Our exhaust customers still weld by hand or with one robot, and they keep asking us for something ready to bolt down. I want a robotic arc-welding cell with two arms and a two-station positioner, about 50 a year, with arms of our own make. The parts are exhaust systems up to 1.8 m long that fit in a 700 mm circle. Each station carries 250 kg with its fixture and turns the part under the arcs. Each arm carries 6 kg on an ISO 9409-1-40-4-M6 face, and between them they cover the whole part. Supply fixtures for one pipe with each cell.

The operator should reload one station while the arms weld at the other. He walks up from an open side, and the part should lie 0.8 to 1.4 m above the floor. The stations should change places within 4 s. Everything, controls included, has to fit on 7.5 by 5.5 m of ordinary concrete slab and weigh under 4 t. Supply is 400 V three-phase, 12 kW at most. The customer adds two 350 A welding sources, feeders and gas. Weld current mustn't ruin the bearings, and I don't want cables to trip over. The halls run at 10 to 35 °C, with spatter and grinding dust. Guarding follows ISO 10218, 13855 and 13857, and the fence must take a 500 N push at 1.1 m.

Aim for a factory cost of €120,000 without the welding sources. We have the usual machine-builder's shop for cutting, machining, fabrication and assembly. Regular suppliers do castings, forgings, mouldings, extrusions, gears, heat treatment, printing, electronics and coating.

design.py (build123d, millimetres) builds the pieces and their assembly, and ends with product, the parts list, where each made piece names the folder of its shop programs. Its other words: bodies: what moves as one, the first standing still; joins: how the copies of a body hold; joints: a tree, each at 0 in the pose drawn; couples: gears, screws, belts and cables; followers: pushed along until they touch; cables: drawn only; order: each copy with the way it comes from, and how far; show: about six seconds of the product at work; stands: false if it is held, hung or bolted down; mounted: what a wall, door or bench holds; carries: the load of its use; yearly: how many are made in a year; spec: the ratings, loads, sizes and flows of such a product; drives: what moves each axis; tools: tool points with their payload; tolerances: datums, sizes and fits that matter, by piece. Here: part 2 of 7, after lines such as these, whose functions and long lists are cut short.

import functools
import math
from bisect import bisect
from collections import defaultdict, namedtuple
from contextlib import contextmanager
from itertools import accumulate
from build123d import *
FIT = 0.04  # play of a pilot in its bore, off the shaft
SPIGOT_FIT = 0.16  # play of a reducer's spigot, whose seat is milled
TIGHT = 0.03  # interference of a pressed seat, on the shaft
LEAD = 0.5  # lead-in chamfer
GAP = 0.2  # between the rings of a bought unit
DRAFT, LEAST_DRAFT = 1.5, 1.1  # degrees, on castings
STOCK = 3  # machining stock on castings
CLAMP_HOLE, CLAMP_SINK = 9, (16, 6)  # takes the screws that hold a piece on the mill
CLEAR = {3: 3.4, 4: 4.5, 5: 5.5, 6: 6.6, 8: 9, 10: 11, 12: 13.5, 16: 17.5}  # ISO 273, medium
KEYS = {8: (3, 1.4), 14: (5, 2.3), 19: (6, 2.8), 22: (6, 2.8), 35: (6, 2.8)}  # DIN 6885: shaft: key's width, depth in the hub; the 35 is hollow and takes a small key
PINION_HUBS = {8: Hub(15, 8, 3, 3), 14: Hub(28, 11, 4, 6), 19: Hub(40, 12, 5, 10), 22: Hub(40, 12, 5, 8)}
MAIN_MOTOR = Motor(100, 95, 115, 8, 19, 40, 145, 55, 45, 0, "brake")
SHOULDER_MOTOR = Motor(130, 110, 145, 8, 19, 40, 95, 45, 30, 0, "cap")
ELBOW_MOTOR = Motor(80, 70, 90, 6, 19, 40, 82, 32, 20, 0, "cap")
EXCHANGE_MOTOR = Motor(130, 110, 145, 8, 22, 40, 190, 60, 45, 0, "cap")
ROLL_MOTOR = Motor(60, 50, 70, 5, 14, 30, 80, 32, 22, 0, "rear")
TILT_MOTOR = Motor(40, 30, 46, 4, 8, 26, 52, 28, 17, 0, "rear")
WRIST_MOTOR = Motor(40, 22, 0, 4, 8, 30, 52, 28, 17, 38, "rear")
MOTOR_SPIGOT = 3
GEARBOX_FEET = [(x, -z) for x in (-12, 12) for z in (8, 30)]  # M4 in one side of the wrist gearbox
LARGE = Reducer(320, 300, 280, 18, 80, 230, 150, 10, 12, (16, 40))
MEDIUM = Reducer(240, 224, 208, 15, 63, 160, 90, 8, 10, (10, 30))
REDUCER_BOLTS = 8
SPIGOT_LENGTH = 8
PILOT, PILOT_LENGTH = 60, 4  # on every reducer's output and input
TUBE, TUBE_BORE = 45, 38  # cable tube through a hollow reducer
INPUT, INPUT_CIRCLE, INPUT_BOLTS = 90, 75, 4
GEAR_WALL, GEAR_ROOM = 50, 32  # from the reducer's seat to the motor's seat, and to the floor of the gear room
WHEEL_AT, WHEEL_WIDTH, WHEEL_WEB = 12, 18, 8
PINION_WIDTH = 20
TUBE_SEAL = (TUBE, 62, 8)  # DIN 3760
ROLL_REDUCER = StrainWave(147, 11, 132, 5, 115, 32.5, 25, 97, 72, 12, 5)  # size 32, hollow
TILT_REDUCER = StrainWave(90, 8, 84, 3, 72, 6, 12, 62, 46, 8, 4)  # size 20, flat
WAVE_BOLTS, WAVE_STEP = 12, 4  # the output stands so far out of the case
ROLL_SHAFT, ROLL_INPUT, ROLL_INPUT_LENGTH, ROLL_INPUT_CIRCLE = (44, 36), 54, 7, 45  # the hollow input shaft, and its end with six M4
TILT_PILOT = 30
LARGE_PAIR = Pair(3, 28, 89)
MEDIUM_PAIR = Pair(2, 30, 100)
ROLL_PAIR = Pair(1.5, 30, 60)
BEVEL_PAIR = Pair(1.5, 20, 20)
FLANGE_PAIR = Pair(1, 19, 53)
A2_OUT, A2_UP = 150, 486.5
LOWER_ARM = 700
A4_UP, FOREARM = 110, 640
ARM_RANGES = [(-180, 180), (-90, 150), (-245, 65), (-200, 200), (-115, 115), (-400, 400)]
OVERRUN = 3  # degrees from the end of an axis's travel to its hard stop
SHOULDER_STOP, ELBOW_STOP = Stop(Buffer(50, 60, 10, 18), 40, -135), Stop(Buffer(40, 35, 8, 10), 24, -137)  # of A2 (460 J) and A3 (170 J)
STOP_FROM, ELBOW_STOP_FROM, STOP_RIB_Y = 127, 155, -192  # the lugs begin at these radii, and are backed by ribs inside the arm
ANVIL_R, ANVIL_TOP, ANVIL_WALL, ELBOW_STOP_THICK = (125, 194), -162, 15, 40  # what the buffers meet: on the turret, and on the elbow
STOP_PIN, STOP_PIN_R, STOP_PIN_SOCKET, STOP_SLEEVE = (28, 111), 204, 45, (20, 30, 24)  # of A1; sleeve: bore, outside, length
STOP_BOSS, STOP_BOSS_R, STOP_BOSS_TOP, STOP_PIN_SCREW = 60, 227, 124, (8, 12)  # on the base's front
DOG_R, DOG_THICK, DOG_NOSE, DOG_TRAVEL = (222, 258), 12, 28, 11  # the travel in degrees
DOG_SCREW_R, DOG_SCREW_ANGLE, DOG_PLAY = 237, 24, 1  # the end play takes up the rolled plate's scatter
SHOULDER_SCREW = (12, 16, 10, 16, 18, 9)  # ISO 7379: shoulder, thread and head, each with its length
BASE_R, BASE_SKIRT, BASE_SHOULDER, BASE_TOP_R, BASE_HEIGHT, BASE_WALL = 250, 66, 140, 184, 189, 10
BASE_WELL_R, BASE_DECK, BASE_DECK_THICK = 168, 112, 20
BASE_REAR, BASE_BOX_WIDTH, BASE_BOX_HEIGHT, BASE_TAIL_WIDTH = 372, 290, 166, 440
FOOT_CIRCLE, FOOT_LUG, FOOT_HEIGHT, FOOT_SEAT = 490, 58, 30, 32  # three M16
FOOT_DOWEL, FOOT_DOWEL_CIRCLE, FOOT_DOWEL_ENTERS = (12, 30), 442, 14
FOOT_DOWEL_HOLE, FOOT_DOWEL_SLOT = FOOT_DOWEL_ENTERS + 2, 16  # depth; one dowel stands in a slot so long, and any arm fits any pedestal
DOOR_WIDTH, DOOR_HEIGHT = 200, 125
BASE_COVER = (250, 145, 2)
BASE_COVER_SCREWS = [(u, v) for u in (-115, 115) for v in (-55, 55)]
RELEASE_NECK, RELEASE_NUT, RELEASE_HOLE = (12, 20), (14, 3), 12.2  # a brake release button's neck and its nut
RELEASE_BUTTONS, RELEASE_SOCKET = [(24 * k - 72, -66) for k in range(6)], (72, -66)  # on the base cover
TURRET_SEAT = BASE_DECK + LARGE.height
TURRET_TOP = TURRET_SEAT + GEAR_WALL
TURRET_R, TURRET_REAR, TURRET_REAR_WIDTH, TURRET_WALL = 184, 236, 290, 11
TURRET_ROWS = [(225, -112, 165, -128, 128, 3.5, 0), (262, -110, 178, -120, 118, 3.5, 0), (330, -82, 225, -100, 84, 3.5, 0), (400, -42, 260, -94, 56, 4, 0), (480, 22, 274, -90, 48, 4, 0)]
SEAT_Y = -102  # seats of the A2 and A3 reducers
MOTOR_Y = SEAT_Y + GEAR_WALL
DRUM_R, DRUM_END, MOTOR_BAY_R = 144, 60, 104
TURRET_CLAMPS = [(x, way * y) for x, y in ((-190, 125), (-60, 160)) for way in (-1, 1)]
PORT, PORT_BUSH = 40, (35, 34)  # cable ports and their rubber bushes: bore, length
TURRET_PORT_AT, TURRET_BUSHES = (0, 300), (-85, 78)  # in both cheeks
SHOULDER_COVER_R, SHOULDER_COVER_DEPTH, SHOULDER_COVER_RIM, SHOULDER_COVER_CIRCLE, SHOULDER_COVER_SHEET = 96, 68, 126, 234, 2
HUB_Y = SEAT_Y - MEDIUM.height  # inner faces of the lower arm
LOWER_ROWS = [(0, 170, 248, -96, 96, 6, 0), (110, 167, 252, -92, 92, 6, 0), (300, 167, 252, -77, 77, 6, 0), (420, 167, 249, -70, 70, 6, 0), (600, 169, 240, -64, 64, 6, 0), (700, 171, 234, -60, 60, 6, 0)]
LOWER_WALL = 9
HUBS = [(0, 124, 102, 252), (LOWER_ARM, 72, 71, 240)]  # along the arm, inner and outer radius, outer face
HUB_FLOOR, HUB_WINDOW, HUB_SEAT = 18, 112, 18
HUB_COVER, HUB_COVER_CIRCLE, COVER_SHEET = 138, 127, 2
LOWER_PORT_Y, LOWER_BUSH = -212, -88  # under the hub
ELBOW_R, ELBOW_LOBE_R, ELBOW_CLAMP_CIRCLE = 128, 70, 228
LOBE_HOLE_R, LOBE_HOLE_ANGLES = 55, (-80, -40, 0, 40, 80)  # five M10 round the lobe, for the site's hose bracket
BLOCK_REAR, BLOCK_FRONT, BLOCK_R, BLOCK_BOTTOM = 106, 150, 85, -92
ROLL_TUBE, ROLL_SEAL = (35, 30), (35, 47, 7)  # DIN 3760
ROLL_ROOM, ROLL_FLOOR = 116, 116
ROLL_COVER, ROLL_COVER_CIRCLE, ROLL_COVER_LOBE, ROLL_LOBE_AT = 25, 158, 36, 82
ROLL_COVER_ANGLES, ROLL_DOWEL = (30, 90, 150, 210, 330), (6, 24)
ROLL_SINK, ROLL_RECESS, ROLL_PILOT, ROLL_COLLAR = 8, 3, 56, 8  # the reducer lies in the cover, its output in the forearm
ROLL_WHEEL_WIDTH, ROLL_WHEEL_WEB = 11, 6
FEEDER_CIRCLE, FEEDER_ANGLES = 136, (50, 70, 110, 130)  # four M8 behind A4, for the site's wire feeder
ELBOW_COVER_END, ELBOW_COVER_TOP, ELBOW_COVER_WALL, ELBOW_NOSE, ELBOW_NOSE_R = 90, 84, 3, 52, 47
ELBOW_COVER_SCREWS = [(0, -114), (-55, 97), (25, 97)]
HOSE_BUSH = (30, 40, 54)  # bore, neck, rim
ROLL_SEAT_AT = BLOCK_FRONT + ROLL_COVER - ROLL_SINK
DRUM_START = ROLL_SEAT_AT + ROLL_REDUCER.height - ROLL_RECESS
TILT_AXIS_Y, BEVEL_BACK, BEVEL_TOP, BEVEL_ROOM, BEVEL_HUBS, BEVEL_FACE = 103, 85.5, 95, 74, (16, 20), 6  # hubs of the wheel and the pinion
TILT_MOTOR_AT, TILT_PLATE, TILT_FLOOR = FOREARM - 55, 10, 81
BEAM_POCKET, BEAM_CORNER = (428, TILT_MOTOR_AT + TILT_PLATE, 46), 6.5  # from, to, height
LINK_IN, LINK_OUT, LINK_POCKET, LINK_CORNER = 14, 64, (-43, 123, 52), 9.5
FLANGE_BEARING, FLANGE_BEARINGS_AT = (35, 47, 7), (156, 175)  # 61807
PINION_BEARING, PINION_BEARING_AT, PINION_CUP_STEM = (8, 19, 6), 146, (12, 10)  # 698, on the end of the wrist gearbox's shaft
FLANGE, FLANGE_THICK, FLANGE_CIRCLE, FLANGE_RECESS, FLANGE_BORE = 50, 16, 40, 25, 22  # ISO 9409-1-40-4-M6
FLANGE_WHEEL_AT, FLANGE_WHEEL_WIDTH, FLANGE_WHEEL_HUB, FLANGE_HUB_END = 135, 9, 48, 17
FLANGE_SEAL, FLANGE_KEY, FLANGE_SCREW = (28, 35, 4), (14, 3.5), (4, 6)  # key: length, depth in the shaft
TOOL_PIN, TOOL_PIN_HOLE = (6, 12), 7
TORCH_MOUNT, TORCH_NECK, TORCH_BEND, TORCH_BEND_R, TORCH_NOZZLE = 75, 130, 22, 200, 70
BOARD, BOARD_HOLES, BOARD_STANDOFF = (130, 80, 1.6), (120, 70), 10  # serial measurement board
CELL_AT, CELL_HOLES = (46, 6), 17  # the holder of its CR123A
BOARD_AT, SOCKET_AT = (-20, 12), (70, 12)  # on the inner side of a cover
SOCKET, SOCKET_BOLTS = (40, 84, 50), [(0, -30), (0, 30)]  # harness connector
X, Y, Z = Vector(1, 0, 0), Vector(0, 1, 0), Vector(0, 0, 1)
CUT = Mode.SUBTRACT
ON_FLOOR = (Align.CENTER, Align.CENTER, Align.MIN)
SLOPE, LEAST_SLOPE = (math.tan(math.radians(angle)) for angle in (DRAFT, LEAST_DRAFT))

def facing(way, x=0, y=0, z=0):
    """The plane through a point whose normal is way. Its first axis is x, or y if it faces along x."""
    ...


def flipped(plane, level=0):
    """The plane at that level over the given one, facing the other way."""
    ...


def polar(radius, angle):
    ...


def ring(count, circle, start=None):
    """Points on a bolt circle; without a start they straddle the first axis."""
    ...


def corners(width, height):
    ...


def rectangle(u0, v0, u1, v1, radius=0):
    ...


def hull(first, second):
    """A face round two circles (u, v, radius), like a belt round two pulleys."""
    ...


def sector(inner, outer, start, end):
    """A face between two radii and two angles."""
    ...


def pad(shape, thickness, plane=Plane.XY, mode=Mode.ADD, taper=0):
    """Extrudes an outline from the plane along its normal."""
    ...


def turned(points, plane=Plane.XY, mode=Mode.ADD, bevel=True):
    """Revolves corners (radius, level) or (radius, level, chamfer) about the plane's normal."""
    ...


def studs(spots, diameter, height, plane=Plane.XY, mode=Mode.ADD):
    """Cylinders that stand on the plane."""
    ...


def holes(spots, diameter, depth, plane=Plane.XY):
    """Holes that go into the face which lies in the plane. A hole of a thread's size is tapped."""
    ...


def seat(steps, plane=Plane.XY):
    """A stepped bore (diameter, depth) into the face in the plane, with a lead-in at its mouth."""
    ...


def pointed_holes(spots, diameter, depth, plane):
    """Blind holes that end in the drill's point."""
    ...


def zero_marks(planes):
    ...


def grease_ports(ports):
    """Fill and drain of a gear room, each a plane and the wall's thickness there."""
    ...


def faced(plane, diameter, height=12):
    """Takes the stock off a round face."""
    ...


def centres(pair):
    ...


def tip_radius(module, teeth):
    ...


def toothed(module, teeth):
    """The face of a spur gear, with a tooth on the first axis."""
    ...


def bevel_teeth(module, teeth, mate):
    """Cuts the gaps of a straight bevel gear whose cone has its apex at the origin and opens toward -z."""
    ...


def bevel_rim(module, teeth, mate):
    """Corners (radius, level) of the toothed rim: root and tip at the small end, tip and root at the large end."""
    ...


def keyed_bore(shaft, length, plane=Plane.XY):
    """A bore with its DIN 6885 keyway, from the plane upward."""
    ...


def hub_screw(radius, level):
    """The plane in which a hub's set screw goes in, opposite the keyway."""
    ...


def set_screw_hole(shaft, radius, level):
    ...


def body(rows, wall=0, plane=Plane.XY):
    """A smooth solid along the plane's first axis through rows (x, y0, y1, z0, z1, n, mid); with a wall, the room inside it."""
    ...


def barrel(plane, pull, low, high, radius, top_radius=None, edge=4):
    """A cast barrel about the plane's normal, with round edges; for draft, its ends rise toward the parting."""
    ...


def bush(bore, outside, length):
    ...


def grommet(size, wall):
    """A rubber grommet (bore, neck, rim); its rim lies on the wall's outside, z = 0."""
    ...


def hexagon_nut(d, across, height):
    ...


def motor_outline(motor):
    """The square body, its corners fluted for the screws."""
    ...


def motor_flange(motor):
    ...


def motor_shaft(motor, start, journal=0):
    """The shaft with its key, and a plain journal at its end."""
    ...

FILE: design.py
def motor_socket(motor):
    """Where the cable is plugged in: at the side of the brake or of the end cap, or at the cap's rear."""
    cap, side = -motor.gearbox - motor.stack - motor.brake, motor.frame / 2
    return {"brake": facing(X, side + 6, 0, cap + motor.brake / 2), "cap": facing(X, side, 0, cap - 0.4 * motor.resolver), "rear": facing(-Z, z=cap - motor.resolver)}[motor.socket]


def make_resolver(motor):
    """The end cap with the resolver's winding and the socket for power, brake and signals."""
    top, radius = Plane.XY.offset(-motor.gearbox - motor.stack - motor.brake), 0.38 * motor.frame
    with BuildPart() as resolver:
        turned([(0, 0), (radius, 0), (radius, -motor.resolver, 0.06 * motor.frame), (0, -motor.resolver)], top)
        if motor.socket == "cap":
            studs([(0, 0)], 0.6 * motor.resolver, motor.frame / 2, motor_socket(motor).offset(-motor.frame / 2))
        holes([(0, 0)], 0.4 * motor.frame + 1, motor.resolver - 3, top)
    return resolver.part


def make_gearbox(motor):
    with BuildPart() as gearbox:
        pad(motor_outline(motor), -motor.gearbox)
        motor_flange(motor)
        holes([(0, 0)], motor.shaft + GAP, 100, Plane.XY.offset(MOTOR_SPIGOT))
        holes([(0, 0)], 0.5 * motor.frame + 1, 0.25 * motor.gearbox + 1, Plane.XY.offset(0.5 - 0.25 * motor.gearbox))
        holes(GEARBOX_FEET, motor.bolt, 8, facing(-Y, y=-motor.frame / 2))
    return gearbox.part


def make_gearbox_output(motor):
    """Planet carrier and output shaft."""
    with BuildPart() as output:
        motor_shaft(motor, -0.5 * motor.gearbox, PINION_BEARING[2])
        studs([(0, 0)], 0.5 * motor.frame, 0.25 * motor.gearbox, Plane.XY.offset(-0.5 * motor.gearbox))
    return output.part


def output_dowels(size):
    """The pilot centres a reducer's output."""
    return ring(2, size.out_circle, 0)


def reducer_race(size, gap):
    """The line between a reducer's case and its output, over the main bearing."""
    radius = size.output / 2 + gap
    return [(radius, -6 + gap), (radius, -22 + gap), (radius + 8, -22 + gap), (radius + 8, -42 - gap), (radius, -42 - gap)]


def make_reducer_case(size, hollow=True):
    spigot, bore, low = (size.spigot - SPIGOT_FIT) / 2, (INPUT if hollow else 34) / 2 + GAP, SPIGOT_LENGTH - size.height
    with BuildPart() as case:
        turned([(bore, -6 + GAP), *reducer_race(size, GAP), (size.output / 2 + GAP, low), (spigot, low, 2), (spigot, -size.flange), (size.outside / 2, -size.flange, 1), (size.outside / 2, 0, 1), (spigot, 0), (spigot, SPIGOT_LENGTH, 1), (bore, SPIGOT_LENGTH)])
        holes(ring(REDUCER_BOLTS, size.circle), CLEAR[size.bolt], size.flange)
    return case.part


def make_reducer_output(size, hollow=True):
    pilot, pocket = (PILOT - FIT) / 2, (INPUT if hollow else 34) / 2 + GAP
    middle = [(TUBE_BORE / 2, -size.height - PILOT_LENGTH), (TUBE_BORE / 2, GEAR_WALL - 2), (TUBE / 2, GEAR_WALL - 2, 2), (TUBE / 2, -20 - GAP)] if hollow else [(0, -size.height - PILOT_LENGTH), (0, -20 - GAP)]
    with BuildPart() as output:
        turned([*middle, (pocket, -20 - GAP), (pocket, -6), *reducer_race(size, 0), (size.output / 2, -size.height, 1), (pilot, -size.height), (pilot, -size.height - PILOT_LENGTH, LEAD)])
        holes(ring(REDUCER_BOLTS, size.out_circle), size.out_bolt, 2 * size.out_bolt, facing(-Z, z=-size.height))
        holes(output_dowels(size), size.dowel[0], size.dowel[1] / 2 + 1, facing(-Z, z=-size.height))
    return output.part


def make_reducer_input():
    """The hollow eccentric shaft."""
    bore, pilot = TUBE / 2 + 1, (PILOT - FIT) / 2
    with BuildPart() as shaft:
        turned([(bore, -20), (INPUT / 2, -20), (INPUT / 2, WHEEL_AT), (pilot, WHEEL_AT), (pilot, WHEEL_AT + PILOT_LENGTH, LEAD), (bore, WHEEL_AT + PILOT_LENGTH)])
        holes(ring(INPUT_BOLTS, INPUT_CIRCLE), 6, 14, Plane.XY.offset(WHEEL_AT))
    return shaft.part


SHOULDER_HUB = PINION_HUBS[SHOULDER_MOTOR.shaft]
SHOULDER_LOCK = (SHOULDER_HUB.diameter / 2, GEAR_ROOM - SHOULDER_HUB.length / 2)  # radius and level of the set screw's mouth


def make_shoulder_reducer_input():
    """The input gear that goes on the motor's shaft."""
    radius, low = SHOULDER_HUB.diameter / 2, GEAR_ROOM - SHOULDER_HUB.length
    with BuildPart() as shaft:
        turned([(0, -20), (17, -20, 1), (17, low), (radius, low), (radius, GEAR_ROOM, 1), (0, GEAR_ROOM)])
        keyed_bore(SHOULDER_MOTOR.shaft, GEAR_ROOM, Plane.XY.offset(GEAR_WALL - SHOULDER_MOTOR.reach - 1))
        set_screw_hole(SHOULDER_MOTOR.shaft, *SHOULDER_LOCK)
    return shaft.part


def wave_race(size, gap):
    """The line between a strain wave reducer's case and its output, over the crossed rollers."""
    radius, middle = size.output / 2 + gap, (size.height - WAVE_STEP) / 2
    return [(radius, middle + 2 + gap), (radius + 2, middle), (radius, middle - 2 - gap), (radius, 1 - gap)]


def wave_generator(size, shaft, gap):
    """The line between its input shaft and its case, from the rear upward."""
    radius, wide, low, high = shaft / 2 + gap, 0.3 * size.body + gap, -0.7 * size.depth - gap, gap - 0.2 * size.depth
    return [(radius, low), (wide, low), (wide, high), (radius, high)]


def wave_case(size, shaft):
    """Its seat is z = 0, and the output looks up."""
    body, rim, top, bore = (size.body - FIT) / 2, (size.outside - FIT) / 2, size.height - WAVE_STEP, shaft / 2 + GAP
    neck = [(body, size.flange), (body, top, 0.8)] * (top > size.flange)
    with BuildPart() as case:
        turned([(bore, -size.depth), (body, -size.depth, 0.8), (body, 0), (rim, 0, 0.4), (rim, size.flange, 0.2), *neck, (size.output / 2 + GAP, top), *wave_race(size, GAP), (bore, 1 - GAP), *wave_generator(size, shaft, GAP)[::-1]])
        studs(ring(WAVE_BOLTS, size.circle), CLEAR[size.bolt], size.flange, mode=CUT)
    return case.part


def wave_output(size, middle):
    with BuildPart() as output:
        turned([*middle, (size.output / 2, size.height, LEAD), *wave_race(size, 0)])
        holes(ring(size.out_bolts, size.out_circle), size.out_bolt, 2 * size.out_bolt + 1, Plane.XY.offset(size.height))
    return output.part


ROLL_INPUT_END = -ROLL_REDUCER.depth - ROLL_INPUT_LENGTH
TILT_SEAT_Y, TILT_SHAFT = LINK_OUT + TILT_REDUCER.height, 14
TILT_INPUT_END = TILT_SEAT_Y - BEVEL_TOP + 0.3


def make_roll_reducer_case():
    return wave_case(ROLL_REDUCER, ROLL_SHAFT[0])


def make_roll_reducer_output():
    return wave_output(ROLL_REDUCER, [(ROLL_SHAFT[0] / 2 + GAP, z) for z in (1, ROLL_REDUCER.height)])


def make_roll_reducer_input():
    (shaft, bore), end, shoulder, top = ROLL_SHAFT, (ROLL_INPUT - FIT) / 2, -ROLL_REDUCER.depth - 2 * GAP, ROLL_REDUCER.height - 1
    with BuildPart() as piece:
        turned([(bore / 2, ROLL_INPUT_END), (end, ROLL_INPUT_END, LEAD), (end, shoulder), (shaft / 2, shoulder), *wave_generator(ROLL_REDUCER, shaft, 0), (shaft / 2, top), (bore / 2, top)])
        holes(ring(6, ROLL_INPUT_CIRCLE), 4, 6, facing(-Z, z=ROLL_INPUT_END))
    return piece.part


def make_tilt_reducer_case():
    return wave_case(TILT_REDUCER, TILT_SHAFT)


def make_tilt_reducer_output():
    pilot, face = (TILT_PILOT - FIT) / 2, TILT_REDUCER.height
    return wave_output(TILT_REDUCER, [(0, 1), (0, face + PILOT_LENGTH), (pilot, face + PILOT_LENGTH, LEAD), (pilot, face)])


def make_tilt_reducer_input():
    """The wave generator's shaft, with its key."""
    (width, depth), radius, shoulder = KEYS[TILT_MOTOR.shaft], (TILT_MOTOR.shaft - FIT) / 2, TILT_SEAT_Y - BEVEL_BACK
    with BuildPart() as piece:
        turned([(0, TILT_INPUT_END), (radius, TILT_INPUT_END, LEAD), (radius, shoulder), (TILT_SHAFT / 2, shoulder), *wave_generator(TILT_REDUCER, TILT_SHAFT, 0), (TILT_SHAFT / 2, 1 - GAP), (0, 1 - GAP)])
        pad(rectangle(0, FIT / 2 - width / 2, TILT_MOTOR.shaft / 2 + depth - 0.3, width / 2 - FIT / 2), shoulder - TILT_INPUT_END - 1, Plane.XY.offset(TILT_INPUT_END + 1))
        holes([(0, 0)], 4, 10, facing(-Z, z=TILT_INPUT_END))
    return piece.part


BEVEL_RIM, BEVEL_PINION_END = bevel_rim(*BEVEL_PAIR), TILT_MOTOR_AT + MOTOR_SPIGOT + 1 - FOREARM
BEVEL_LOCK, BEVEL_WASHER = (BEVEL_HUBS[1] / 2, BEVEL_PINION_END + TILT_PLATE + 2), (4.3, 12, 1)  # ISO 7093


def make_bevel_wheel():
    """Stock mitre gear, bored and keyed; the cone's apex is the origin."""
    back, top, hub = BEVEL_BACK - TILT_AXIS_Y, BEVEL_TOP - TILT_AXIS_Y, BEVEL_HUBS[0] / 2
    with BuildPart() as wheel:
        turned([(0, top), (hub, top), (hub, BEVEL_RIM[0][1]), *BEVEL_RIM, (BEVEL_RIM[-1][0], back), (0, back)])
        bevel_teeth(*BEVEL_PAIR)
        keyed_bore(TILT_MOTOR.shaft, top - back, Plane.XY.offset(back))
    return wheel.part


def make_bevel_pinion():
    heel, hub, end = BEVEL_RIM[-1][1] - 2, BEVEL_HUBS[1] / 2, BEVEL_PINION_END
    with BuildPart() as pinion:
        turned([(0, BEVEL_RIM[0][1]), *BEVEL_RIM, (BEVEL_RIM[-1][0], heel), (hub, heel), (hub, end, LEAD), (0, end)])
        bevel_teeth(*BEVEL_PAIR)
        keyed_bore(TILT_MOTOR.shaft, -end, Plane.XY.offset(end))
        set_screw_hole(TILT_MOTOR.shaft, *BEVEL_LOCK)
    return pinion.part


def make_torch_mount():
    """Collision mount on the tool flange: ISO 9409-1-40-4-M6."""
    pilot = (FLANGE_RECESS - FIT) / 2
    with BuildPart() as mount:
        turned([(10.5, -3), (pilot, -3, LEAD), (pilot, 0), (42, 0, 3), (42, 28), (38, 45), (22, TORCH_MOUNT), (10.5, TORCH_MOUNT)])
        holes(ring(4, FLANGE_CIRCLE), CLEAR[6], TORCH_MOUNT, Plane.XY.offset(TORCH_MOUNT))
        holes(ring(4, FLANGE_CIRCLE), 11, TORCH_MOUNT - 12, Plane.XY.offset(TORCH_MOUNT))
        studs([(FLANGE_CIRCLE / 2, 0)], TOOL_PIN[0], TOOL_PIN_HOLE, mode=CUT)
    return mount.part


TORCH_KNEE = Pos(TORCH_BEND_R, 0, TORCH_MOUNT + TORCH_NECK) * Rot(0, TORCH_BEND, 0) * Pos(-TORCH_BEND_R, 0, 0)


def make_torch_neck():
    """Swan neck with its gas nozzle."""
    straight = TORCH_MOUNT + TORCH_NECK
    with BuildPart() as neck:
        studs([(0, 0)], 21, straight - 40, Plane.XY.offset(40))
        with BuildSketch(Plane.XY.offset(straight)):
            Circle(10.5)
        revolve(axis=Axis((TORCH_BEND_R, 0, straight), Y), revolution_arc=TORCH_BEND)
        turned([(0, 0), (12, 0), (12, TORCH_NOZZLE - 25), (9, TORCH_NOZZLE), (7, TORCH_NOZZLE), (7, TORCH_NOZZLE - 20), (3, TORCH_NOZZLE - 20), (2, TORCH_NOZZLE), (0, TORCH_NOZZLE)], Plane(TORCH_KNEE))
    return neck.part


# ================================================================ spur stages
def spur_wheel(pair):
    rim = pair.module * (pair.wheel / 2 - 4.5)
    with BuildPart() as wheel:
        pad(toothed(pair.module, pair.wheel), WHEEL_WIDTH)
        turned([(0, WHEEL_WEB), (rim, WHEEL_WEB), (rim, WHEEL_WIDTH), (0, WHEEL_WIDTH)], mode=CUT)
        seat([(PILOT, WHEEL_WEB)], facing(-Z))
        holes(ring(INPUT_BOLTS, INPUT_CIRCLE), CLEAR[6], WHEEL_WEB, facing(-Z))
    return wheel.part


def spur_pinion(pair, shaft, width):
    """Keyed on its motor's shaft, and held there by a set screw in the hub."""
    hub = PINION_HUBS[shaft]
    with BuildPart() as pinion:
        pad(toothed(pair.module, pair.pinion), width)
        turned([(0, -hub.length), (hub.diameter / 2, -hub.length, LEAD), (hub.diameter / 2, 0), (0, 0)])
        seat([(shaft, hub.length + width)], facing(-Z, z=-hub.length))
        keyed_bore(shaft, hub.length + width, Plane.XY.offset(-hub.length))
        set_screw_hole(shaft, hub.diameter / 2, -hub.length / 2)
    return pinion.part


def make_large_wheel():
    return spur_wheel(LARGE_PAIR)


def make_medium_wheel():
    return spur_wheel(MEDIUM_PAIR)


def make_turret_pinion():
    return spur_pinion(LARGE_PAIR, MAIN_MOTOR.shaft, PINION_WIDTH)


def make_exchange_pinion():
    return spur_pinion(LARGE_PAIR, EXCHANGE_MOTOR.shaft, PINION_WIDTH)


def make_medium_pinion():
    return spur_pinion(MEDIUM_PAIR, MAIN_MOTOR.shaft, PINION_WIDTH)


def make_roll_pinion():
    return spur_pinion(ROLL_PAIR, ROLL_MOTOR.shaft, ROLL_WHEEL_WIDTH + 2)


def make_flange_pinion():
    return spur_pinion(FLANGE_PAIR, WRIST_MOTOR.shaft, FLANGE_WHEEL_WIDTH + 2)


ROLL_WHEEL_AT = ROLL_SEAT_AT + ROLL_INPUT_END - ROLL_WHEEL_WEB
FLANGE_LOCK = (FLANGE_WHEEL_WIDTH + FLANGE_HUB_END) / 2


def make_roll_wheel():
    """Sits over the end of the reducer's input shaft."""
    with BuildPart() as wheel:
        pad(toothed(ROLL_PAIR.module, ROLL_PAIR.wheel), ROLL_WHEEL_WIDTH)
        seat([(ROLL_INPUT, ROLL_WHEEL_WIDTH - ROLL_WHEEL_WEB), (ROLL_SHAFT[1] + 1, ROLL_WHEEL_WIDTH)], Plane.XY.offset(ROLL_WHEEL_WIDTH))
        holes(ring(6, ROLL_INPUT_CIRCLE), CLEAR[4], ROLL_WHEEL_WEB, facing(-Z))
    return wheel.part


def make_flange_wheel():
    """Keyed and pressed on the tool flange, and locked by a set screw; its collar bears on the inner ring."""
    bore, hub, length = FLANGE_BEARING[0], FLANGE_WHEEL_HUB / 2, FLANGE_BEARINGS_AT[0] - FLANGE_WHEEL_AT
    with BuildPart() as wheel:
        pad(toothed(FLANGE_PAIR.module, FLANGE_PAIR.wheel), FLANGE_WHEEL_WIDTH)
        turned([(0, 0), (hub, 0), (hub, FLANGE_HUB_END), (bore / 2 + 2, FLANGE_HUB_END), (bore / 2 + 2, length), (0, length)])
        seat([(bore, length)], Plane.XY.offset(length))
        keyed_bore(bore, length)
        holes([(0, 0)], FLANGE_SCREW[0], hub - bore / 4, hub_screw(hub, FLANGE_LOCK))
    return wheel.part


def motor_plane(plane, offset):
    """The motor's seat, on the far side of a gear room."""
    return Plane(plane.from_local_coords((offset, 0, GEAR_WALL)), x_dir=plane.x_dir, z_dir=plane.z_dir)


def pinion_room(motor, pair):
    across = 2 * tip_radius(pair.module, pair.pinion) + 6
    return [(motor.spigot, 5), (across, GEAR_WALL - 9)] if across < motor.spigot else [(motor.spigot, GEAR_WALL - 9)]


def wheel_room(reducer):
    return [(reducer.spigot, GEAR_ROOM), (TUBE_SEAL[1], GEAR_ROOM + TUBE_SEAL[2]), (TUBE + 3, GEAR_WALL + 6)]


def room_ports(plane, reducer):
    """Fill and drain on the motor's side of a gear room."""
    return [(motor_plane(Plane(plane.location * Pos(0, way * round(reducer.spigot / 4))), way * round(reducer.spigot / 4)), GEAR_WALL - GEAR_ROOM) for way in (-1, 1)]


def gear_room(plane, reducer, motor, pair):
    """Seats of a hollow reducer and its motor. The plane is the reducer's seat; its normal points into the housing, its first axis at the motor."""
    seat(wheel_room(reducer), flipped(plane))
    holes(ring(REDUCER_BOLTS, reducer.circle), reducer.bolt, 2.6 * reducer.bolt, flipped(plane))
    seat(pinion_room(motor, pair), motor_plane(plane, centres(pair)))
    holes(ring(4, motor.circle), motor.bolt, 14.5, motor_plane(plane, centres(pair)))


# ================================================================ arm. Each casting has a skin (as cast, with stock) and a room (its core).
BASE_BACK = Plane((SLOPE * 85 - BASE_REAR, 0, 85), x_dir=-Y, z_dir=(-1, 0, SLOPE))  # the drafted rear wall
FOOT_ANGLES = (0, 120, 240)
FOOT_BOLTS, FOOT_DOWELS = [polar(FOOT_CIRCLE / 2, angle) for angle in FOOT_ANGLES], [polar(FOOT_DOWEL_CIRCLE / 2, angle) for angle in FOOT_ANGLES[1:]]
BASE_MARKS = [facing(-Y, 0, -BASE_TOP_R, BASE_HEIGHT - 9)]
STOP_PIN_SEAT = facing(Z, STOP_PIN_R, 0, STOP_BOSS_TOP)
STOP_PIN_LOCK = facing(X, STOP_PIN_R + (STOP_PIN[0] - FIT) / 2 + STOP_PIN_SCREW[1], 0, STOP_BOSS_TOP - STOP_PIN_SOCKET / 2)
STOP_BOSS_PLAN = rectangle(BASE_WELL_R + 6, -STOP_BOSS / 2, STOP_BOSS_R, STOP_BOSS / 2, 8)


def base_box(inset, low):
    """The connector box at the rear, or the room in it."""
    half, high = BASE_BOX_WIDTH / 2 - inset - low * SLOPE, BASE_BOX_HEIGHT - inset - low
    with BuildPart() as box:
        pad(rectangle(inset - BASE_REAR + low * SLOPE, -half, -100, half, 20 - inset), high, Plane.XY.offset(low), taper=DRAFT)
        fillet(box.edges().group_by(Axis.Z)[-1], 13 - inset * 0.75)
    return box.part


def base_tail(inset, low):
    """The skirt, carried on to the rear under a sloping roof, or the room in it."""
    half, eaves, ridge = BASE_TAIL_WIDTH / 2 - inset - low * SLOPE, BASE_SKIRT - inset / 2, BASE_SHOULDER - 12 - inset * 1.3
    with BuildPart() as tail:
        pad(rectangle(inset + 6 - BASE_REAR + low * SLOPE, -half, -60, half, 24 - inset), BASE_SHOULDER, Plane.XY.offset(low), taper=DRAFT)
        pad([(-half - 5, low - 1), (half + 5, low - 1), (half + 5, eaves), (125, ridge), (-125, ridge), (-half - 5, eaves)], BASE_REAR, facing(X, -BASE_REAR), Mode.INTERSECT)
    return tail.part


def foot_slot(angle, radius):
    return hull((*polar(FOOT_CIRCLE / 2, angle), radius), (*polar(FOOT_CIRCLE / 2 + 70, angle), radius + 8))


def dowel_slot():
    """Lies along the line between the foot's two dowels."""
    (x, y), radius = FOOT_DOWELS[1], FOOT_DOWEL[0] / 2
    return hull(*((x, y + way * (FOOT_DOWEL_SLOT / 2 - radius), radius) for way in (-1, 1)))


@functools.cache
def base_skin():
    with BuildPart() as skin:
        turned([(0, -STOCK), (BASE_R, -STOCK), (BASE_R - 2, BASE_SKIRT, 16), (BASE_TOP_R + 2, BASE_SHOULDER, 16), (BASE_TOP_R, BASE_HEIGHT, 4), (0, BASE_HEIGHT)], bevel=False)
        add([base_box(0, -STOCK), base_tail(0, -STOCK)])
        for angle in FOOT_ANGLES:
            pad(foot_slot(angle, FOOT_LUG / 2 - 3), BASE_SHOULDER, Plane.XY.offset(FOOT_HEIGHT + 2), CUT, taper=-DRAFT)
            turned([(0, -STOCK), (FOOT_LUG / 2 + 1, -STOCK), (FOOT_LUG / 2, FOOT_HEIGHT + 2), (0, FOOT_HEIGHT + 2)], facing(Z, *polar(FOOT_CIRCLE / 2, angle)))
        pad(STOP_BOSS_PLAN, STOP_BOSS_TOP + 2 - FOOT_HEIGHT, Plane.XY.offset(FOOT_HEIGHT), taper=DRAFT)
        deck = BASE_DECK + STOCK
        turned([(0, deck), (LARGE.output / 2 + 2, deck, 3), (LARGE.output / 2 + 10, deck - 8, 3), (BASE_WELL_R, deck - 8, 6), (BASE_WELL_R + 3, BASE_HEIGHT + 1), (0, BASE_HEIGHT + 1)], mode=CUT, bevel=False)
    return skin.part


@functools.cache
def base_room():
    inner, under, well = BASE_R - BASE_WALL, BASE_DECK - BASE_DECK_THICK, BASE_WELL_R + BASE_WALL
    with BuildPart() as room:
        add([base_box(BASE_WALL, -STOCK - 1), base_tail(BASE_WALL, -STOCK - 1)])
        turned([(0, under), (well, under, 15), (well + 6, BASE_HEIGHT), (0, BASE_HEIGHT)], mode=CUT, bevel=False)
        turned([(0, -STOCK - 1), (inner, -STOCK - 1), (inner - 2, BASE_SKIRT - 4, 8), (well + 18, under + 20, 4), (well + 4, under + 20, 4), (well - 1, under + 2, 10),
                (LARGE.out_circle / 2 + 24, under + 1, 3), (LARGE.out_circle / 2 + 16, under - STOCK, 3), (PILOT / 2 - STOCK, under - STOCK), (PILOT / 2 - STOCK, BASE_DECK + STOCK + 1), (0, BASE_DECK + STOCK + 1)], bevel=False)
        for angle in FOOT_ANGLES:
            pad(foot_slot(angle, FOOT_LUG / 2 + BASE_WALL - 1), BASE_SHOULDER + 10, Plane.XY.offset(-10), CUT)
        pad(STOP_BOSS_PLAN, BASE_HEIGHT, Plane.XY.offset(STOP_BOSS_TOP - STOP_PIN_SOCKET - 14), CUT)
        pad([(-DOOR_WIDTH / 2, -STOCK - 1), (DOOR_WIDTH / 2, -STOCK - 1), (DOOR_WIDTH / 2 - 4, DOOR_HEIGHT, 12), (4 - DOOR_WIDTH / 2, DOOR_HEIGHT, 12)], 40, facing(X, x=-BASE_REAR - 5))
    return room.part


def make_base():
    under = facing(-Z, z=BASE_DECK - BASE_DECK_THICK)
    with BuildPart() as base:
        add(base_skin())
        add(base_room(), mode=CUT)
        faced(facing(-Z), 4 * BASE_REAR)
        faced(Plane.XY.offset(BASE_DECK), LARGE.output + 24)
        faced(under, LARGE.out_circle + 24)
        seat([(PILOT, BASE_DECK_THICK)], Plane.XY.offset(BASE_DECK))
        holes(ring(REDUCER_BOLTS, LARGE.out_circle), CLEAR[LARGE.out_bolt], BASE_DECK_THICK, Plane.XY.offset(BASE_DECK))
        holes(output_dowels(LARGE), LARGE.dowel[0], BASE_DECK_THICK, Plane.XY.offset(BASE_DECK))
        holes(FOOT_DOWELS[:1], FOOT_DOWEL[0], FOOT_DOWEL_HOLE, facing(-Z))
        pad(dowel_slot(), -FOOT_DOWEL_HOLE, facing(-Z), CUT)
        studs(FOOT_BOLTS, FOOT_SEAT, 2 * STOCK, Plane.XY.offset(FOOT_HEIGHT), CUT)
        holes(FOOT_BOLTS, CLEAR[16], FOOT_HEIGHT, Plane.XY.offset(FOOT_HEIGHT))
        holes(BASE_COVER_SCREWS, 5, BASE_WALL + 4, BASE_BACK)
        faced(STOP_PIN_SEAT, FOOT_SEAT, BASE_HEIGHT - STOP_BOSS_TOP)
        holes([(0, 0)], STOP_PIN[0], STOP_PIN_SOCKET, STOP_PIN_SEAT)
        holes([(0, 0)], STOP_PIN_SCREW[0], STOP_PIN_SCREW[1] + STOP_PIN[0] / 4, STOP_PIN_LOCK)
        zero_marks(BASE_MARKS)
    return base.part


def electrics_holes(face, sheet):
    """For a measurement board and a harness connector, in the sheet's inner face."""
    for (x, y), spots, d in ((BOARD_AT, corners(*BOARD_HOLES), 3), (SOCKET_AT, SOCKET_BOLTS, 5)):
        holes([(x + u, y + v) for u, v in spots], CLEAR[d], sheet, face)

def make_base_cover():
    """Closes the base's rear, and carries the measurement board and the brake release"""
    width, height, sheet = BASE_COVER
    with BuildPart() as cover:
        pad(rectangle(-width / 2, -height / 2 - 10, width / 2, height / 2 - 5, 6), sheet)
        holes(BASE_COVER_SCREWS, CLEAR[5], sheet, facing(-Z))
        electrics_holes(facing(-Z), sheet)
        studs([*RELEASE_BUTTONS, RELEASE_SOCKET], RELEASE_HOLE, sheet, mode=CUT)
    return cover.part


def release_device(face):
    """A threaded neck behind the panel, and the corners of what stands before it."""
    neck, length = RELEASE_NECK
    with BuildPart() as device:
        turned([(0, -length), (neck / 2, -length, LEAD), (neck / 2, 0), *face])
    return device.part


def make_release_button():
    """Lifts one brake while it is held down."""
    return release_device([(9, 0), (9, 8, 1), (6.5, 8), (6.5, 5), (0, 5)])


def make_release_socket():
    """Takes a 24 V battery for the brakes when the controller is dead"""
    return release_device([(8, 0), (8, 4, 1), (6, 4), (6, 12), (4.5, 12), (4.5, 5), (0, 5)])


def make_release_nut():
    return hexagon_nut(RELEASE_NECK[0], *RELEASE_NUT)


def make_measurement_board():
    """Excites the resolvers and keeps their turns on a battery"""
    width, height, thickness = BOARD
    with BuildPart() as board:
        pad(rectangle(-width / 2, -height / 2, width / 2, height / 2), thickness)
        studs(corners(*BOARD_HOLES) + [(CELL_AT[0], CELL_AT[1] + way * CELL_HOLES / 2) for way in (-1, 1)], 3.2, thickness, mode=CUT)
    return board.part


def make_harness_connector():
    """Keyed plug and socket between the floor cables and the motors' cables"""
    return bought_box(SOCKET, SOCKET_BOLTS, 4)


def make_standoff():
    with BuildPart() as standoff:
        pad(ring(6, 6.35), BOARD_STANDOFF)
        holes([(0, 0)], 3, BOARD_STANDOFF, facing(-Z))
    return standoff.part


A1_SEAT = Plane((0, 0, TURRET_SEAT), x_dir=-X, z_dir=Z)
A2_SEAT = facing(Y, A2_OUT, SEAT_Y, A2_UP)
SHOULDER_MOTOR_PAD, TURRET_MOTOR_PAD = 186, rectangle(-TURRET_REAR - 20, -60, 56 - centres(LARGE_PAIR), 60, 11)
TURRET_LOFT = Plane((0, 0, 0), x_dir=Z, z_dir=Y)
DOG_BOLTS, DOG_SCREW_SINK = [polar(DOG_SCREW_R, 180 + way * DOG_SCREW_ANGLE) for way in (-1, 1)], SHOULDER_SCREW[1] - DOG_THICK - DOG_PLAY
A2_SEAT_FACE = MEDIUM.outside + 4
SHOULDER_SECTOR, ELBOW_SECTOR = (ARM_RANGES[1][1] - 90, ARM_RANGES[1][0] + 270), (-90 - ARM_RANGES[2][0], 270 - ARM_RANGES[2][1])  # on a reducer's seat: where the lower arm's lug never runs
TURRET_MARKS = [facing(-Y, 0, -TURRET_R, TURRET_SEAT + 10), facing(X, A2_OUT + DRUM_R - 3.5, SEAT_Y + 10, A2_UP)]
TURRET_PORTS = [(Plane((*polar(TURRET_R, angle), TURRET_SEAT + GEAR_ROOM / 2), x_dir=Z, z_dir=(*polar(1, angle), 0)), TURRET_R - LARGE.spigot / 2) for angle in (-45, 45)]
TURRET_PORTS += [(motor_plane(A2_SEAT, way * (SHOULDER_MOTOR.frame / 2 + 15)), GEAR_WALL - GEAR_ROOM) for way in (-1, 1)]


def anvil(stop, free, inner, outer, inset=0):
    """What fills a free sector between two radii, so that the stop's buffers meet its flanks squarely; with an inset, the room in it."""
    aside_by = stop.lug / 2 + stop.buffer.length + inset
    rims = [(radius, OVERRUN + math.degrees(math.asin(aside_by / radius))) for radius in (inner + inset, outer - inset)]
    arcs = [[polar(radius, angle) for angle in (free[0] + margin, sum(free) / 2, free[1] - margin)] for radius, margin in rims]
    return Face(Wire([Edge.make_three_point_arc(*arc) for arc in arcs] + [Edge.make_line(arcs[0][k], arcs[1][k]) for k in (0, -1)]))


def turret_anvil(*levels):
    """The lug that A2's buffers meet, or the room in it, between two levels (y, inset)"""
    return Solid.make_loft([anvil(SHOULDER_STOP, SHOULDER_SECTOR, *ANVIL_R, inset).outer_wire().moved(A2_SEAT.offset(y - SEAT_Y).location) for y, inset in levels], ruled=True)


@functools.cache
def turret_skin():
    low, high, half = TURRET_SEAT - 2, TURRET_TOP + STOCK + 1, TURRET_REAR_WIDTH / 2
    wide, crown = TURRET_R + 5, (TURRET_R + 5) * LEAST_SLOPE
    with BuildPart() as skin:
        pad([(0, -TURRET_R + 2), (0, TURRET_R - 2), (4 - TURRET_REAR, half, 25), (-TURRET_REAR, 0), (4 - TURRET_REAR, -half, 25)], 80, Plane.XY.offset(low - 15))
        studs([(0, 0)], 2 * TURRET_R, 80, Plane.XY.offset(low - 15))
        pad([(-wide, low), (0, low - crown), (wide, low), (wide, high - crown), (0, high), (-wide, high - crown)], 600, facing(X, x=-300), Mode.INTERSECT)
        add(body(TURRET_ROWS, plane=TURRET_LOFT))
        turned([(0, -STOCK), (DRUM_R - 4, -STOCK, 8), (DRUM_R, -SEAT_Y), (DRUM_R - 1.5, DRUM_END - SEAT_Y + STOCK, 8), (0, DRUM_END - SEAT_Y + STOCK)], A2_SEAT, bevel=False)
        add(turret_anvil((0, SEAT_Y * SLOPE), (ANVIL_TOP, (SEAT_Y - ANVIL_TOP) * SLOPE)))
    return skin.part


@functools.cache
def turret_room():
    behind, beside = DRUM_END - SEAT_Y - TURRET_WALL, DRUM_R + TURRET_WALL  # the wall runs on round the cover's seat
    with BuildPart() as room:
        add(body(TURRET_ROWS, TURRET_WALL, TURRET_LOFT))
        pad(rectangle(-300, -300, 300, 300), -50, Plane.XY.offset(TURRET_TOP - 2), CUT)
        add(turret_anvil((MOTOR_Y, ANVIL_WALL), (ANVIL_TOP + TURRET_WALL, ANVIL_WALL)))
        studs([(0, 0)], 2 * DRUM_R - 36, GEAR_WALL + STOCK, A2_SEAT, CUT)
        turned([(0, behind), (beside, behind, TURRET_WALL), (beside + 2, behind + 40), (0, behind + 40)], A2_SEAT, CUT, bevel=False)
        turned([(0, GEAR_WALL + STOCK), (DRUM_R - 14, GEAR_WALL + STOCK, 8), (DRUM_R - 13, DRUM_END - SEAT_Y - 16, 5), (MOTOR_BAY_R, DRUM_END - SEAT_Y - 14), (MOTOR_BAY_R + 1, DRUM_END - SEAT_Y + 10), (0, DRUM_END - SEAT_Y + 10)], A2_SEAT, bevel=False)
        turned([(0, -10), (MEDIUM.spigot / 2 - STOCK, -10), (MEDIUM.spigot / 2 - STOCK - 1, GEAR_ROOM - STOCK, 5), (SHOULDER_MOTOR.spigot / 2 - STOCK, GEAR_ROOM - STOCK), (SHOULDER_MOTOR.spigot / 2 - STOCK, GEAR_WALL + 10), (0, GEAR_WALL + 10)], A2_SEAT, bevel=False)
        turned([(0, -15), (LARGE.spigot / 2 - STOCK, -15), (LARGE.spigot / 2 - STOCK - 1, GEAR_ROOM - STOCK, 5), (TUBE / 2 - 1, GEAR_ROOM - STOCK), (TUBE / 2 - 1, GEAR_WALL + 10), (0, GEAR_WALL + 10)], A1_SEAT, bevel=False)
        studs([TURRET_PORT_AT], PORT, 280, facing(-Y, y=140))
    return room.part


def make_turret():
    end = A2_SEAT.offset(DRUM_END - SEAT_Y)
    with BuildPart() as turret:
        add(turret_skin())
        add(turret_room(), mode=CUT)
        faced(flipped(A1_SEAT), 4 * TURRET_REAR)
        pad(TURRET_MOTOR_PAD, 10, Plane.XY.offset(TURRET_TOP), CUT)
        holes(TURRET_CLAMPS, CLAMP_HOLE, GEAR_WALL + 6, facing(-Z, z=TURRET_SEAT))
        gear_room(A1_SEAT, LARGE, MAIN_MOTOR, LARGE_PAIR)
        faced(flipped(A2_SEAT), A2_SEAT_FACE)
        seat([(MEDIUM.spigot, GEAR_ROOM)], flipped(A2_SEAT))
        holes(ring(REDUCER_BOLTS, MEDIUM.circle), MEDIUM.bolt, 2.6 * MEDIUM.bolt, flipped(A2_SEAT))
        faced(motor_plane(A2_SEAT, 0), SHOULDER_MOTOR_PAD, 2 * STOCK)
        seat([(SHOULDER_MOTOR.spigot, GEAR_WALL)], motor_plane(A2_SEAT, 0))
        holes(ring(4, SHOULDER_MOTOR.circle), SHOULDER_MOTOR.bolt, 14.5, motor_plane(A2_SEAT, 0))
        faced(end, 2 * DRUM_R, 20)
        holes(ring(4, SHOULDER_COVER_CIRCLE), 5, 11, end)
        holes(DOG_BOLTS, SHOULDER_SCREW[0], DOG_SCREW_SINK, facing(-Z, z=TURRET_SEAT))
        holes(DOG_BOLTS, SHOULDER_SCREW[2], DOG_SCREW_SINK + SHOULDER_SCREW[3] + 6, facing(-Z, z=TURRET_SEAT))
        grease_ports(TURRET_PORTS)
        zero_marks(TURRET_MARKS)
    return turret.part


def make_stop_dog():
    """Swings under the turret's rear, so that A1 passes half a turn each way."""
    (inner, outer), half, reach = DOG_R, SHOULDER_SCREW[0] / 2 + 0.15, DOG_SCREW_ANGLE + DOG_TRAVEL + 6
    with BuildPart() as dog:
        band = sector(inner, outer, 180 - reach, 180 + reach)
        pad(band.fillet_2d(8, band.vertices()), DOG_THICK)
        pad(rectangle(-DOG_SCREW_R, -DOG_NOSE / 2, STOP_SLEEVE[1] / 2 - STOP_PIN_R, DOG_NOSE / 2, 3), DOG_THICK)
        for middle in (180 - DOG_SCREW_ANGLE, 180 + DOG_SCREW_ANGLE):
            ends = (middle - DOG_TRAVEL, middle + DOG_TRAVEL)
            pad(sector(DOG_SCREW_R - half, DOG_SCREW_R + half, *ends), DOG_THICK, mode=CUT)
            studs([polar(DOG_SCREW_R, angle) for angle in ends], 2 * half, DOG_THICK, mode=CUT)
    return dog.part


def make_stop_pin():
    """A1's stop. It bears the drive's peak torque unharmed; a blow at full speed and load (570 J) bends it by 25 degrees, and it is then renewed."""
    radius, length, (neck, _, sleeve) = (STOP_PIN[0] - FIT) / 2, STOP_PIN[1], STOP_SLEEVE
    with BuildPart() as pin:
        turned([(0, 0), (radius, 0, 1), (radius, length - sleeve, LEAD), (neck / 2, length - sleeve), (neck / 2, length, 1), (0, length)])
    return pin.part


def make_stop_sleeve():
    return bush(*STOP_SLEEVE)


CASE_ANGLES = [360 * (k + 0.5) / REDUCER_BOLTS for k in range(REDUCER_BOLTS)]
ELBOW_STOP_ANGLES = [angle for angle in CASE_ANGLES if abs(angle - sum(ELBOW_SECTOR) / 2) < 90]


def make_elbow_stop():
    """Lies under four of the A3 reducer's case screws."""
    inner, (first, *_, last) = MEDIUM.spigot / 2 + 1, ELBOW_STOP_ANGLES
    with BuildPart() as block:
        pad(sector(inner, STOP_FROM - 3, first - 6, last + 6), ELBOW_STOP_THICK)
        pad(sector(inner, ELBOW_STOP_FROM - 3, *ELBOW_SECTOR), ELBOW_STOP_THICK)
        pad(anvil(ELBOW_STOP, ELBOW_SECTOR, ELBOW_STOP_FROM - 10, ELBOW_STOP_FROM + ELBOW_STOP.buffer.diameter + 10), ELBOW_STOP_THICK)
        fillet(block.edges().filter_by(Axis.Z), 4)
        studs([polar(MEDIUM.circle / 2, angle) for angle in ELBOW_STOP_ANGLES], CLEAR[MEDIUM.bolt], ELBOW_STOP_THICK, mode=CUT)
    return block.part


def make_port_bush():
    """Lines a cored cable port"""
    bore, length = PORT_BUSH
    with BuildPart() as bush:
        turned([(bore / 2, 0, 0.8), (PORT / 2, 0, 0.8), (PORT / 2, length, 0.8), (bore / 2, length, 0.8)])
    return bush.part


SHOULDER_COVER_INSIDE = [(0, SHOULDER_COVER_DEPTH), (SHOULDER_COVER_R - 3, SHOULDER_COVER_DEPTH, 28), (SHOULDER_COVER_R, 0, 6), (SHOULDER_COVER_RIM, 0)]


def make_shoulder_cover():
    """Spun cup over the A2 motor."""
    sheet, (_, knee, heel, rim) = SHOULDER_COVER_SHEET, SHOULDER_COVER_INSIDE
    with BuildPart() as cover:
        turned([*SHOULDER_COVER_INSIDE, (rim[0], sheet), (heel[0] + sheet - 0.07, sheet, heel[2] - sheet), (knee[0] + sheet - 0.07, knee[1] + sheet, knee[2] + sheet), (0, knee[1] + sheet)], bevel=False)
        holes(ring(4, SHOULDER_COVER_CIRCLE), CLEAR[5], sheet, facing(-Z))
    return cover.part


HUB_BOLTS = ring(REDUCER_BOLTS, MEDIUM.out_circle)
LOWER_LOFT = Plane((0, 0, 0), x_dir=Z, z_dir=X)
ARM_STOPS = {"Shoulder": (SHOULDER_STOP, STOP_FROM + SHOULDER_STOP.buffer.diameter / 2), "Elbow": (ELBOW_STOP, LOWER_ARM - ELBOW_STOP_FROM - ELBOW_STOP.buffer.diameter / 2)}  # each with its place along the arm
LOWER_MARKS = [facing(X, HUBS[0][1] - 3.5, HUB_Y - 10), facing(Z, 0, HUB_Y - 10, LOWER_ARM + HUBS[1][1])]


@functools.cache
def lower_arm_skin():
    with BuildPart() as skin:
        add(body(LOWER_ROWS, plane=LOWER_LOFT))
        for along, inner, outer, face in HUBS:
            add(barrel(facing(-Y, z=along), X, -HUB_Y - 2, face + 2, inner, outer))
        for stop, along in ARM_STOPS.values():
            half = stop.buffer.diameter / 2 + LEAD
            for way in (-1, 1):
                pad(rectangle(STOP_RIB_Y, along - half, stop.y + half, along + half, 0.6 * half), way * stop.lug / 2, facing(X), taper=DRAFT)
    return skin.part


@functools.cache
def lower_arm_room():
    floor = HUB_FLOOR - HUB_Y
    with BuildPart() as room:
        add(body(LOWER_ROWS, LOWER_WALL, LOWER_LOFT))
        for along, inner, outer, face in HUBS:
            plane = facing(-Y, z=along)
            turned([(0, 0), (HUB_WINDOW / 2 + 4, 0), (HUB_WINDOW / 2 + 4, floor + 2), (0, floor + 2)], plane, CUT)
            studs([(0, 0)], HUB_COVER - 4, 30, plane.offset(face - 13), CUT)
            turned([(0, floor - HUB_FLOOR - 15), (PILOT / 2 - STOCK, floor - HUB_FLOOR - 15), (PILOT / 2 - STOCK, floor + 2), (inner - 15, floor + 2, 3), (outer - 10, face - 14, 3),
                    (HUB_WINDOW / 2, face - 14), (HUB_WINDOW / 2, face + 15), (0, face + 15)], plane, bevel=False)
        studs([(0, 0)], PORT, 80, facing(-Z, y=LOWER_PORT_Y, z=-60))
        for stop, along in ARM_STOPS.values():
            pad(centred(2 * HUBS[0][1], stop.buffer.diameter), HUB_Y - STOP_RIB_Y, facing(Y, y=STOP_RIB_Y, z=along), CUT)
    return room.part


def make_lower_arm():
    with BuildPart() as arm:
        add(lower_arm_skin())
        add(lower_arm_room(), mode=CUT)
        for along, inner, outer, face in HUBS:
            inside, outside = facing(Y, y=HUB_Y, z=along), facing(-Y, y=-face, z=along)
            faced(inside, 2 * inner + 2)
            faced(outside, 2 * outer + 10)
            seat([(PILOT, HUB_FLOOR + STOCK)], inside)
            holes(HUB_BOLTS, CLEAR[MEDIUM.out_bolt], HUB_FLOOR, inside)
            pointed_holes(HUB_BOLTS[::2], *CLAMP_SINK, inside)  # clamping screws lie in these
            holes(HUB_BOLTS, HUB_SEAT, STOCK, inside.offset(-HUB_FLOOR))
            holes(output_dowels(MEDIUM), MEDIUM.dowel[0], HUB_FLOOR + STOCK, inside)
            holes(ring(4, HUB_COVER_CIRCLE), 4, 10, outside)
        for stop, along in ARM_STOPS.values():
            holes([(stop.y, along)], stop.buffer.stud, stop.lug, facing(X, stop.lug / 2))
        zero_marks(LOWER_MARKS)
    return arm.part


def make_hub_cover():
    with BuildPart() as cover:
        Cylinder(HUB_COVER / 2, COVER_SHEET, align=ON_FLOOR)
        holes(ring(4, HUB_COVER_CIRCLE), CLEAR[4], COVER_SHEET, facing(-Z))
    return cover.part


A3_SEAT = Plane((0, SEAT_Y, 0), x_dir=-X, z_dir=Y)
ROLL_FACE = facing(X, BLOCK_FRONT, 0, A4_UP)
ROLL_MOTOR_SEAT = facing(-X, BLOCK_REAR, 0, A4_UP - centres(ROLL_PAIR))
ROLL_COVER_SCREWS = [polar(ROLL_COVER_CIRCLE / 2, angle) for angle in ROLL_COVER_ANGLES] + [(0, 8 - ROLL_LOBE_AT - ROLL_COVER_LOBE)]
ROLL_STEPS = [(ROLL_ROOM, BLOCK_FRONT - ROLL_FLOOR), (ROLL_SEAL[1], BLOCK_FRONT - ROLL_FLOOR + ROLL_SEAL[2]), (ROLL_TUBE[0] + 3, BLOCK_FRONT - BLOCK_REAR + 1)]
ROLL_DOWELS = [(way * 33, 8 - ROLL_LOBE_AT) for way in (-1, 1)]
FEEDER_SEAT = Plane((BLOCK_REAR, 0, A4_UP), x_dir=Y, z_dir=-X)
ELBOW_MARKS = [facing(Z, 0, SEAT_Y + 10, ELBOW_R)]
ELBOW_PORTS = [(facing(-Y, -centres(MEDIUM_PAIR) - 25, SEAT_Y), 9), (facing(-Z, 0, SEAT_Y + GEAR_ROOM / 2, -ELBOW_R), ELBOW_R - MEDIUM.spigot / 2),
               (facing(Z, ROLL_FLOOR + 8, 0, A4_UP + BLOCK_R), BLOCK_R - ROLL_ROOM / 2), (facing(Y, ROLL_FLOOR + 8, BLOCK_R + 1, A4_UP), BLOCK_R + 1 - ROLL_ROOM / 2)]


@functools.cache
def elbow_skin():
    crown, top = (ELBOW_R + 2) * SLOPE, A4_UP + BLOCK_R
    with BuildPart() as plate:
        pad(hull((0, 0, ELBOW_R), (centres(MEDIUM_PAIR), 0, ELBOW_LOBE_R)), GEAR_WALL + 30, A3_SEAT.offset(-15))
        low, high, wide = SEAT_Y - 2, MOTOR_Y + 2, ELBOW_R + 2
        pad([(low, -wide), (high, -wide), (high + crown, 0), (high, wide), (low, wide), (low - crown, 0)], 600, facing(X, x=-300), Mode.INTERSECT)
    with BuildPart() as block:
        pad([(BLOCK_R + 3, 0), (BLOCK_R, top, BLOCK_R - 1), (-BLOCK_R, top, BLOCK_R - 1), (-BLOCK_R - 3, 0), (-BLOCK_R, BLOCK_BOTTOM, 30), (BLOCK_R, BLOCK_BOTTOM, 45)], 80, facing(X, x=BLOCK_REAR - 18))
        rear, front, crown = BLOCK_REAR - 1.5, BLOCK_FRONT + 1.5, top * LEAST_SLOPE
        pad([(rear, -top), (rear - crown, 0), (rear, top + 1), (front, top + 1), (front + crown, 0), (front - 26, BLOCK_BOTTOM - 1), (front - 26, -top)], 300, facing(-Y, y=150), Mode.INTERSECT)
    with BuildPart() as skin:
        add(plate.part)
        add(block.part)
    return skin.part


@functools.cache
def elbow_room():
    with BuildPart() as room:
        turned([(0, -15), (MEDIUM.spigot / 2 - STOCK, -15), (MEDIUM.spigot / 2 - STOCK - 1, GEAR_ROOM - STOCK, 5), (TUBE / 2 - 1, GEAR_ROOM - STOCK), (TUBE / 2 - 1, GEAR_WALL + 15), (0, GEAR_WALL + 15)], A3_SEAT, bevel=False)
        wide, narrow, floor = ROLL_ROOM / 2 - STOCK, ROLL_STEPS[-1][0] / 2 - STOCK, ROLL_FLOOR - BLOCK_FRONT + STOCK
        turned([(0, 20), (wide, 20), (wide, floor, 4), (narrow, floor), (narrow, BLOCK_REAR - BLOCK_FRONT - 20), (0, BLOCK_REAR - BLOCK_FRONT - 20)], ROLL_FACE, bevel=False)
    return room.part


def make_elbow():
    with BuildPart() as elbow:
        add(elbow_skin())
        add(elbow_room(), mode=CUT)
        faced(flipped(A3_SEAT), 600)
        faced(ROLL_FACE, 600)
        pad(rectangle(-300, -300, BLOCK_REAR, 300), 200, facing(Y, y=MOTOR_Y), CUT)
        gear_room(A3_SEAT, MEDIUM, ELBOW_MOTOR, MEDIUM_PAIR)
        holes(ring(4, ELBOW_CLAMP_CIRCLE), CLAMP_HOLE, GEAR_WALL, flipped(A3_SEAT))
        holes([polar(LOBE_HOLE_R, angle) for angle in LOBE_HOLE_ANGLES], 10, 20, flipped(motor_plane(A3_SEAT, centres(MEDIUM_PAIR)), -GEAR_WALL))
        seat(ROLL_STEPS, ROLL_FACE)
        holes([(0, -centres(ROLL_PAIR))], ROLL_MOTOR.spigot, BLOCK_FRONT - BLOCK_REAR, ROLL_FACE)
        holes(ROLL_COVER_SCREWS, 5, 16, ROLL_FACE)
        holes(ROLL_DOWELS, ROLL_DOWEL[0], 12, ROLL_FACE)
        holes(ring(4, ROLL_MOTOR.circle), ROLL_MOTOR.bolt, 13.5, ROLL_MOTOR_SEAT)
        holes([polar(FEEDER_CIRCLE / 2, -angle) for angle in FEEDER_ANGLES], 8, 18, FEEDER_SEAT)
        holes([(x, -z) for x, z in ELBOW_COVER_SCREWS], 5, 12, facing(Y, y=MOTOR_Y))
        grease_ports(ELBOW_PORTS)
        zero_marks(ELBOW_MARKS)
    return elbow.part


def elbow_cover_body(inset):
    """The motor hood and the nose behind the roll tube, or the room in them."""
    rear, top, low = inset - centres(MEDIUM_PAIR) - ELBOW_LOBE_R + 4, ELBOW_COVER_TOP - inset, inset - 102
    front = BLOCK_REAR - 0.5 + inset
    side = [(front, low + 16), (front, top), (-95, top, 60 - inset), (rear, 48 - inset * 0.8, 24 - inset), (rear, inset * 0.8 - 48, 24 - inset), (-50, low, 80 - inset), (50, low, 80 - inset)]
    with BuildPart() as hood:
        pad(side, MOTOR_Y - ELBOW_COVER_END, facing(-Y, y=MOTOR_Y - inset))
        fillet([edge for edge in hood.edges().group_by(Axis.Y)[-1] if edge.center().X < front - 1], 20 - inset)
        turned([(0, ELBOW_NOSE + inset), (ELBOW_NOSE_R - inset, ELBOW_NOSE + inset, 12 - inset), (ELBOW_NOSE_R - inset, front), (0, front)], facing(X, z=A4_UP), bevel=False)
    return hood.part


def make_elbow_cover():
    face = facing(Y, y=MOTOR_Y)
    with BuildPart() as cover:
        add(elbow_cover_body(0))
        for x, z in ELBOW_COVER_SCREWS:
            pad(hull((x, -z, 8), (x, math.copysign(20, z) - z, 12)), 4, face)
        add(elbow_cover_body(ELBOW_COVER_WALL), mode=CUT)
        holes([(x, -z) for x, z in ELBOW_COVER_SCREWS], CLEAR[5], 4, face.offset(4))
        holes([(0, 0)], HOSE_BUSH[1], 2 * ELBOW_COVER_WALL, facing(-X, ELBOW_NOSE, 0, A4_UP))
    return cover.part


def make_hose_bush():
    return grommet(HOSE_BUSH, ELBOW_COVER_WALL)


ROLL_COVER_STEPS, ROLL_COVER_MARKS = [(ROLL_REDUCER.outside + 0.5, ROLL_SINK), (ROLL_REDUCER.body, ROLL_COVER)], [facing(X, BLOCK_R - 1, 0, ROLL_COVER / 3)]


def roll_cover_outline():
    return hull((0, 0, BLOCK_R - 1), (0, -ROLL_LOBE_AT, ROLL_COVER_LOBE))


def make_roll_cover():
    """Closes the A4 gear room and carries the reducer."""
    top = Plane.XY.offset(ROLL_COVER)
    with BuildPart() as cover:
        pad(roll_cover_outline(), ROLL_COVER)
        seat(ROLL_COVER_STEPS, top)
        holes(ring(WAVE_BOLTS, ROLL_REDUCER.circle), ROLL_REDUCER.bolt, ROLL_COVER, top)
        holes(ROLL_COVER_SCREWS, CLEAR[5], ROLL_COVER, top)
        holes(ROLL_DOWELS, ROLL_DOWEL[0], ROLL_COVER, top)
        zero_marks(ROLL_COVER_MARKS)
    return cover.part


def make_roll_tube():
    """Pressed into the forearm, twice as tight as in steel, it keeps the torch hose and the wrist's cables off the reducer's fast shaft."""
    (outside, bore), collar, rear, start = ROLL_TUBE, ROLL_PILOT / 2 + TIGHT, BLOCK_REAR, DRUM_START + ROLL_RECESS
    with BuildPart() as piece:
        turned([(bore / 2, rear, 1), (outside / 2, rear, 1), (outside / 2, start), (collar, start), (collar, start + ROLL_COLLAR, LEAD), (bore / 2, start + ROLL_COLLAR, 2)])
    return piece.part


TILT_FEET = [(TILT_MOTOR_AT + TILT_PLATE / 2, way * 10) for way in (-1, 1)]
TILT_FEET_FACE, FEET_SEAT = 73, 8
TILT_MOTOR_BAY = rectangle(BEAM_POCKET[0], -BEAM_POCKET[2] / 2, BEAM_POCKET[1], BEAM_POCKET[2] / 2, BEAM_CORNER)
TILT_PINION_BAY, TILT_PINION_FLOOR = rectangle(BEAM_POCKET[1] - 20, -15, FOREARM - 15, 15, BEAM_CORNER), TILT_AXIS_Y - BEVEL_HUBS[1] / 2 - 2
